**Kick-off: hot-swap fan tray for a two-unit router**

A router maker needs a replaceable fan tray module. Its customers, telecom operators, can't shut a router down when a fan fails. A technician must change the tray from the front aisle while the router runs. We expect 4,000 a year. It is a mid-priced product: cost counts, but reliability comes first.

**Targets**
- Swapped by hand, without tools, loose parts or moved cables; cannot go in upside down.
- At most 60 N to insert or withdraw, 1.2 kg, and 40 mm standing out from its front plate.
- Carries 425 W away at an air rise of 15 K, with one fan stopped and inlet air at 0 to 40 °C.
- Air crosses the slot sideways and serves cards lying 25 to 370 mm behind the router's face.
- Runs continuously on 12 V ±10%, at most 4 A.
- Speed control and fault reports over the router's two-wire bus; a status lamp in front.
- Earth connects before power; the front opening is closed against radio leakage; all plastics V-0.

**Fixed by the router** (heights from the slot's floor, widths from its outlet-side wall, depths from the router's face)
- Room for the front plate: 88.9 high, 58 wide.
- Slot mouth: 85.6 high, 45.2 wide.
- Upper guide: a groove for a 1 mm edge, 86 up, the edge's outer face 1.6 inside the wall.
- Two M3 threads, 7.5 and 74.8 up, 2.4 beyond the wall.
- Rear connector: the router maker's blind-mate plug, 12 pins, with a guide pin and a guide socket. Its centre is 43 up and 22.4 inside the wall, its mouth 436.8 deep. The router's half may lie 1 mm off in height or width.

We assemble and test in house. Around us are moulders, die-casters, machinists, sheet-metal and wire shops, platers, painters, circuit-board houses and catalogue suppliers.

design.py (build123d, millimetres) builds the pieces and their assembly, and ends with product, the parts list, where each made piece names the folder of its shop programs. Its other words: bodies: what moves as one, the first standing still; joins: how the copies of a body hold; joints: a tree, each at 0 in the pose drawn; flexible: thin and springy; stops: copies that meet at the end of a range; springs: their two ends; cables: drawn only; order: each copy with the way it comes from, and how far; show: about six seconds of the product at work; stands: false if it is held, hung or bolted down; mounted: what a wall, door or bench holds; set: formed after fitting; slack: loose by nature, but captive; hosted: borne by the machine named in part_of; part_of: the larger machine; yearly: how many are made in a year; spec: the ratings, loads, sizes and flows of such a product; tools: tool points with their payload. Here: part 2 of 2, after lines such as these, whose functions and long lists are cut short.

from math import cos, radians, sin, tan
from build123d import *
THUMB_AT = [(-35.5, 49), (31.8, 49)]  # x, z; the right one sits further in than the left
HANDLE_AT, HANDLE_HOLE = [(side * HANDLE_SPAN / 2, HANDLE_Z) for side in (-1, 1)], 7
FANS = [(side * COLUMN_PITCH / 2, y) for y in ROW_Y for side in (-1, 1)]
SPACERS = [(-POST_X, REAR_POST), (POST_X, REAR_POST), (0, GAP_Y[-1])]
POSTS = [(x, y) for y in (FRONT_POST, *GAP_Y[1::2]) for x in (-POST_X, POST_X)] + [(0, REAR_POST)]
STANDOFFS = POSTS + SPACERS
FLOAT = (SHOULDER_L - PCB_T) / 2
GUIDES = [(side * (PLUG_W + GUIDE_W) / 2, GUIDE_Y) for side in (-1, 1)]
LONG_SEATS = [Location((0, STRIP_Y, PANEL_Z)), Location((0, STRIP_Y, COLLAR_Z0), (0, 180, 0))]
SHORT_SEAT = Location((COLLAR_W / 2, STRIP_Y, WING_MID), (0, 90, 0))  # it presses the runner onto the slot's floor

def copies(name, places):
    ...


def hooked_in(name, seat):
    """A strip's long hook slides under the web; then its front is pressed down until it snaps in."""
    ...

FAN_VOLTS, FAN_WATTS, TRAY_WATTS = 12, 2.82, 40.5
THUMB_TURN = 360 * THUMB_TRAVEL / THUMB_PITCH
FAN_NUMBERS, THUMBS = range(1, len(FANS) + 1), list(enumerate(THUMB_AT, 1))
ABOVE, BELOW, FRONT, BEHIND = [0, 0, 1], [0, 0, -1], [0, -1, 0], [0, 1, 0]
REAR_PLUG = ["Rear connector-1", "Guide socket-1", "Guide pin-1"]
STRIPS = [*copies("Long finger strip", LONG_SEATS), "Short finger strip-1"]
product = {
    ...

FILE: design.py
    "order": [
        {"put": ["Carrier-1"]},
        {"put": ["Face plate-1"], "from": FRONT, "travel": 10},
        {"put": ["Corner bracket-1"], "path": [[0, 25, 0], [0, 0, -45]]},  # the welded frame's front is painted after this step
        {"put": copies("Standoff", STANDOFFS), "from": ABOVE, "travel": 10},
        *[{"put": [f"{piece}-{n}" for piece in ("Ferrule", "Thumb screw", "Thumb cap", "Thumb spring")], "from": FRONT, "travel": 10} for n, _ in THUMBS],
        {"put": ["Handle-1"], "from": FRONT, "travel": 15},
        {"put": copies("Handle screw", HANDLE_AT), "from": BEHIND, "travel": 20},
        *map(hooked_in, STRIPS, (*LONG_SEATS, SHORT_SEAT)),
        *[{"group": f"fan {n}", "steps": [
            {"put": [f"Fan frame-{n}"]},
            {"put": [f"Fan motor-{n}", f"Motor rotor-{n}"], "from": BELOW, "travel": 30},  # its plug passes between strut and vane
            *[{"put": [f"{piece}-{n}"], "from": ABOVE, "travel": 10} for piece in ("Motor screw", "Hub cover")],
            {"put": [f"Impeller-{n}"], "from": BELOW, "travel": 25},  # balanced once the glue has set
            {"put": [f"Finger guard-{n}"], "from": BELOW, "travel": 10}]} for n in FAN_NUMBERS],
        {"group": "fan deck", "steps": [
            {"put": ["Fan board-1"]},
            {"put": copies("Fan header", FANS) + ["Link header-1"], "from": BELOW, "travel": 10},
            {"put": ["Light pipe-1"], "from": BELOW, "travel": 20},
            # front to rear, so that each plug goes in while the room behind it is free
            *[{"put": names, "from": way, "travel": 40} for n in FAN_NUMBERS for names, way in (
                ([f"@fan {n}"], BELOW), ([f"Fan screw-{2 * n - 1}", f"Fan screw-{2 * n}"], ABOVE), ([f"Fan plug-{n}"], BELOW))],
            {"put": ["Link plug-1"], "from": BELOW, "travel": 15}]},
        {"put": ["@fan deck"], "path": [[0, 0, -0.5], [0, 3, 0], [0, 0, -4], [0, 20, 0], [0, 0, -45]]},
        {"put": copies("Board screw", POSTS) + copies("Spacer", SPACERS), "from": BELOW, "travel": 45},
        {"group": "control card", "steps": [
            {"put": ["Control board-1"]},
            {"put": REAR_PLUG, "from": ABOVE, "travel": 15},
            {"put": copies("Guide screw", GUIDES), "from": BELOW, "travel": 15},  # tightened before the plug is soldered
            *[{"put": [name], "from": ABOVE, "travel": 15} for name in ("Link header-2", "Link plug-2")]]},
        {"put": ["@control card"], "from": BELOW, "travel": 35},
        {"put": copies("Spacer screw", SPACERS), "from": BELOW, "travel": 25}],
    "show": [{"move": {f"thumbscrew {n}": THUMB_TURN for n, _ in THUMBS}, "seconds": 2},
             {"light": True, "seconds": 0.5},
             {"move": {f"fan {n}": 2160 for n in FAN_NUMBERS}, "seconds": 3.5, "steady": True}],
    "spec": {"mates": [["Fan frame-1", "fan 40"], ["Fan board-1", "fan 40 seat"]],
             "swap": {"pull": FRONT, "grip": "Handle-1", "release": "thumbscrew 1", "tools": False, "undo": copies("Thumb screw", THUMB_AT)},
             "air": {"in": BELOW, "watts": 425, "rise": 15, "inlet": 40},
             "floats": {name: FLOAT for name in REAR_PLUG},
             "volts": FAN_VOLTS, "watts": TRAY_WATTS, "grams": 1100,
             "loads": [{"on": "Handle-1", "newtons": 60, "way": FRONT}]},
}
